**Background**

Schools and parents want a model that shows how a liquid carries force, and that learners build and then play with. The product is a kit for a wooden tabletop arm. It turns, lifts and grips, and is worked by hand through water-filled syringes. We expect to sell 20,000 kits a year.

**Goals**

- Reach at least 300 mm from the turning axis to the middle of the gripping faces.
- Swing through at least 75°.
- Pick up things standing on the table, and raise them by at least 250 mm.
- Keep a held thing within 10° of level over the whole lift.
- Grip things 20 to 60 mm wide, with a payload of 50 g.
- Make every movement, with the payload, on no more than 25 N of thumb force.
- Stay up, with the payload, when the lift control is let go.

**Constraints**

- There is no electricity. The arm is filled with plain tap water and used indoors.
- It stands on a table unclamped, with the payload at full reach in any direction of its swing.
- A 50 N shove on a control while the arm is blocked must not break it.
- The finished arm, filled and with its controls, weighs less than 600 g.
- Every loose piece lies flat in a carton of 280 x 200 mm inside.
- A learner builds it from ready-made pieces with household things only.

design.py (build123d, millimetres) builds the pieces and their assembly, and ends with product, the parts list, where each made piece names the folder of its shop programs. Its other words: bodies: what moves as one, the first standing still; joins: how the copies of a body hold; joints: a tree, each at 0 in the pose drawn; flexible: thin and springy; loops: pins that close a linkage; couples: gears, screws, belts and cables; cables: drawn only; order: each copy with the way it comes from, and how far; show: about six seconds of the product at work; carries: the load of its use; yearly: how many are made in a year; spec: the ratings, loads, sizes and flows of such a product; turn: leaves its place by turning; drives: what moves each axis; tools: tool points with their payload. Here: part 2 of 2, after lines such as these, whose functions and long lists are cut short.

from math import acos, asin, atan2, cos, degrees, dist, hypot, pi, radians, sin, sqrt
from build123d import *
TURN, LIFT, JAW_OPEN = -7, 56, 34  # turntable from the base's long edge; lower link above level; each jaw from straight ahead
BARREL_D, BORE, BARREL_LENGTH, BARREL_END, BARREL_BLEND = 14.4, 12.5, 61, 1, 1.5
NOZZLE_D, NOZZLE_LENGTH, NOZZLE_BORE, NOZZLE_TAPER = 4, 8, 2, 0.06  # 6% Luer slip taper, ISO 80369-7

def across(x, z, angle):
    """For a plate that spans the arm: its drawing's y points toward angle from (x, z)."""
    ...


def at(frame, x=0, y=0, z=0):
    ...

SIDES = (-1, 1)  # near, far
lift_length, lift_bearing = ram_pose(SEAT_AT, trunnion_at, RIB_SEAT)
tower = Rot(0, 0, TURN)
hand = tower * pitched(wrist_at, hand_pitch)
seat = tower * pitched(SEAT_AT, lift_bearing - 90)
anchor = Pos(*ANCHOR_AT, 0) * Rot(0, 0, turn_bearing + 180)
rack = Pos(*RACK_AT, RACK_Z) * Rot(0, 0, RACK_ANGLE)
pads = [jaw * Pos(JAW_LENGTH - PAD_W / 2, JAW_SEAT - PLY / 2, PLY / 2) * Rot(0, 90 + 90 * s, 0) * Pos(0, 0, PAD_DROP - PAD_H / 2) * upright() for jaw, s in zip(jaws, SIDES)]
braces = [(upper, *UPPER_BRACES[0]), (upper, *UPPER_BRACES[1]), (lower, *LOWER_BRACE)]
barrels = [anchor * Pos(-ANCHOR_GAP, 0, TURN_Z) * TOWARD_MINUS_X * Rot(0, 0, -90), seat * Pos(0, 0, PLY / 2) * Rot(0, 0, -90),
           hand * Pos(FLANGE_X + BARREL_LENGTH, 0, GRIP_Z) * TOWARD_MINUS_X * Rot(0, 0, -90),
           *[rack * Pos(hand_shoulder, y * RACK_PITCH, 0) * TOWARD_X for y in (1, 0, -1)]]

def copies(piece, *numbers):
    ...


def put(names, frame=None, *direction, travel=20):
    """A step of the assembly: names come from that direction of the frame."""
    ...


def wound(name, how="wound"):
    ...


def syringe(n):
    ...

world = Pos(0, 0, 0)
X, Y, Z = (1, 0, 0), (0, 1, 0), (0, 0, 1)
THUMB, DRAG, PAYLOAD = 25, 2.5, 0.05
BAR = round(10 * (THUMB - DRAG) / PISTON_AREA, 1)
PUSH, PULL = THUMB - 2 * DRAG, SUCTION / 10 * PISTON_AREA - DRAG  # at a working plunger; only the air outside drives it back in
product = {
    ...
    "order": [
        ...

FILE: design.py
        # The crank pin is glued in with the disc flat on the bench, which stops it flush; it dries there
        {"group": "crank", "steps": [put("Lower disc-1"), put("Long pin-1", tower, *Z)]},
        {"group": "tower", "steps": [
            put("Tower plate-2"), put("Lower holder-1", tower, 0, -1, 0), put("Tower plate-1", tower, 0, -1, 0), put("Tower brace-1", tower, *X),
            put("Upper disc-1", tower, -1, 0, 0, travel=90), put("@crank", tower, 0, 0, -1, travel=35),
            put("Disc connector-1", tower, -1, 0, 0, travel=30), put("Disc connector-2", tower, *X, travel=30)]},
        # A candle is rubbed on the undersides of the lower disc and the ring. The ring goes down dry onto the card shim, and is then glued in its well
        put("@tower", world, *Z, travel=40),
        {"put": ["Retaining ring-1"], "path": [[0, 0, 12], at(tower, -60, 0, 0)]},
        {"group": "lift syringe", "steps": [put(syringe(2)), put("Upper holder-1", seat, *X), wound("Head elastic-1"), wound("Holder elastic-1")]},
        put("@lift syringe", seat, *Z, travel=140),
        put(copies("Pivot dowel", 1, 2), tower, 0, -1, 0, travel=70),
        *[put([f"Lower link-{n}", f"Upper link-{n}"], tower, 0, s, 0) for n, s in enumerate(SIDES, 1)],
        *[put(copies("O-ring", n, n + 2), tower, 0, s, 0) for n, s in enumerate(SIDES, 1)],
        {"group": "jaw pins", "steps": [put("Small plate-1"), put(copies("Short pin", 1, 2), hand, 0, 0, -1)]},
        {"group": "slider", "steps": [
            put("Small plate-3"), put(copies("Long pin", 2, 3), hand, 0, 0, -1), put("Syringe link-1", hand, 0, 0, -1, travel=35),
            put(copies("Drive link", 1, 2), hand, 0, 0, -1, travel=30), put(copies("Short pin", 3, 4), hand, *Z), put("Small plate-4", hand, 0, 0, -1, travel=30)]},
        # The slider's spacer and both keepers go up dry against card shims, and are then glued from below, away from the sliding faces; the spacer is wiped flush
        {"group": "gripper", "steps": [
            put("Platform-1"), put(copies("Jaw", 1, 2), hand, *Z), put("@jaw pins", hand, *Z), put("Small plate-2", hand, 0, 0, -1),
            put(syringe(3), hand, *Z), put("@slider", hand, *Z, travel=35), put("Small plate-5", hand, 0, 0, -1), put(copies("O-ring", 9, 10), hand, 0, 0, -1),
            wound("Link elastic-1"), wound("Barrel elastic-1"), wound("Barrel elastic-2"),
            *[put(f"Side plate-{n}", hand, 0, s, 0) for n, s in enumerate(SIDES, 1)]]},
        put("@gripper", hand, -1, 0, 0, travel=90),
        put(copies("Pivot dowel", 3, 4), hand, 0, -1, 0, travel=70),
        # The boom's eight O-rings are pushed up until it stays level with the payload in its jaws
        *[put(copies("O-ring", n + 4, n + 6), hand, 0, s, 0) for n, s in enumerate(SIDES, 1)],
        *[put(f"Boom brace-{n}", link * across(x, z, angle), *Y) for n, (link, x, z, angle) in enumerate(braces, 1)],
        # The tubes go on the hand syringes first, and their free ends through the nozzle plate. They are then filled from a glass and bled
        {"group": "rack", "steps": [
            put("Flange plate-1"), *[put(syringe(n), rack, *X, travel=80) for n in (4, 5, 6)], put("Flange plate-2", rack, *X, travel=70),
            put(["Turn tube end-1", "Lift tube end-2", "Grip tube end-2"], rack, -1, 0, 0), put("Nozzle plate-1", rack, -1, 0, 0),
            put(copies("Cross piece", 1, 2), rack, 0, 0, -1), put(copies("Cross piece", 3, 4), rack, *Z)]},
        put("@rack", world, *Z, travel=60),
        {"group": "turn tube", "steps": [put("Anchor tube end-1"), put("O-ring-11", anchor, -1, 0, 0)]},
        put(syringe(1), world, *Z, travel=30), put("@turn tube", anchor, *X), wound("Twist tie-1", "tied"),
        {"group": "lift tube", "steps": [put("Lift tube end-1"), put("O-ring-12", seat, *Z)]},
        {"put": ["@lift tube"], "path": [at(Rot(0, 0, TURN) * Rot(0, 90 - lift_bearing, 0), 0, 0, -9), at(tower, 0, 12, 0), at(tower, 50, 0, 0)]},
        put("Grip tube end-1", hand, *X),
        *[put(f"Pad plate-{n}", pad, *Z, travel=10) for n, pad in enumerate(pads, 1)],
        *[put(f"Pad foam-{n}", pad, *Z, travel=10) for n, pad in enumerate(pads, 1)],
    ],
    "show": [
        {"move": {"turn": -28, "lift": -78}, "seconds": 1.5}, {"move": {"grip": 13}, "seconds": 0.6}, {"move": {"lift": -30}, "seconds": 0.9},
        {"move": {"turn": 48}, "seconds": 1.2}, {"move": {"lift": -78}, "seconds": 0.9}, {"move": {"grip": 0}, "seconds": 0.5}, {"move": {"turn": 0, "lift": 0}, "seconds": 1.4},
    ],
    "carries": [{"on": copies("Pad plate", 1, 2), "newtons": round(9.81 * PAYLOAD, 2)}],
    "spec": {
        "grams": 490,
        "flows": [{"of": "water", "bar": BAR, "in": at(place, 0, 0, -NOZZLE_LENGTH - 1), "out": at(place, 0, 0, BARREL_END + 1), "bore": NOZZLE_BORE} for place in barrels],
        "loads": [{"joint": joint, "newtons": 2 * THUMB} for joint in ("turn ram", "lift ram", "grip")],  # a hard push against a blocked arm
        "work": [{"drive": "grip", "by": "fluid", "out": "near jaw", "travel": 45, "newtons": 85, "rated": PUSH}],
    },
}
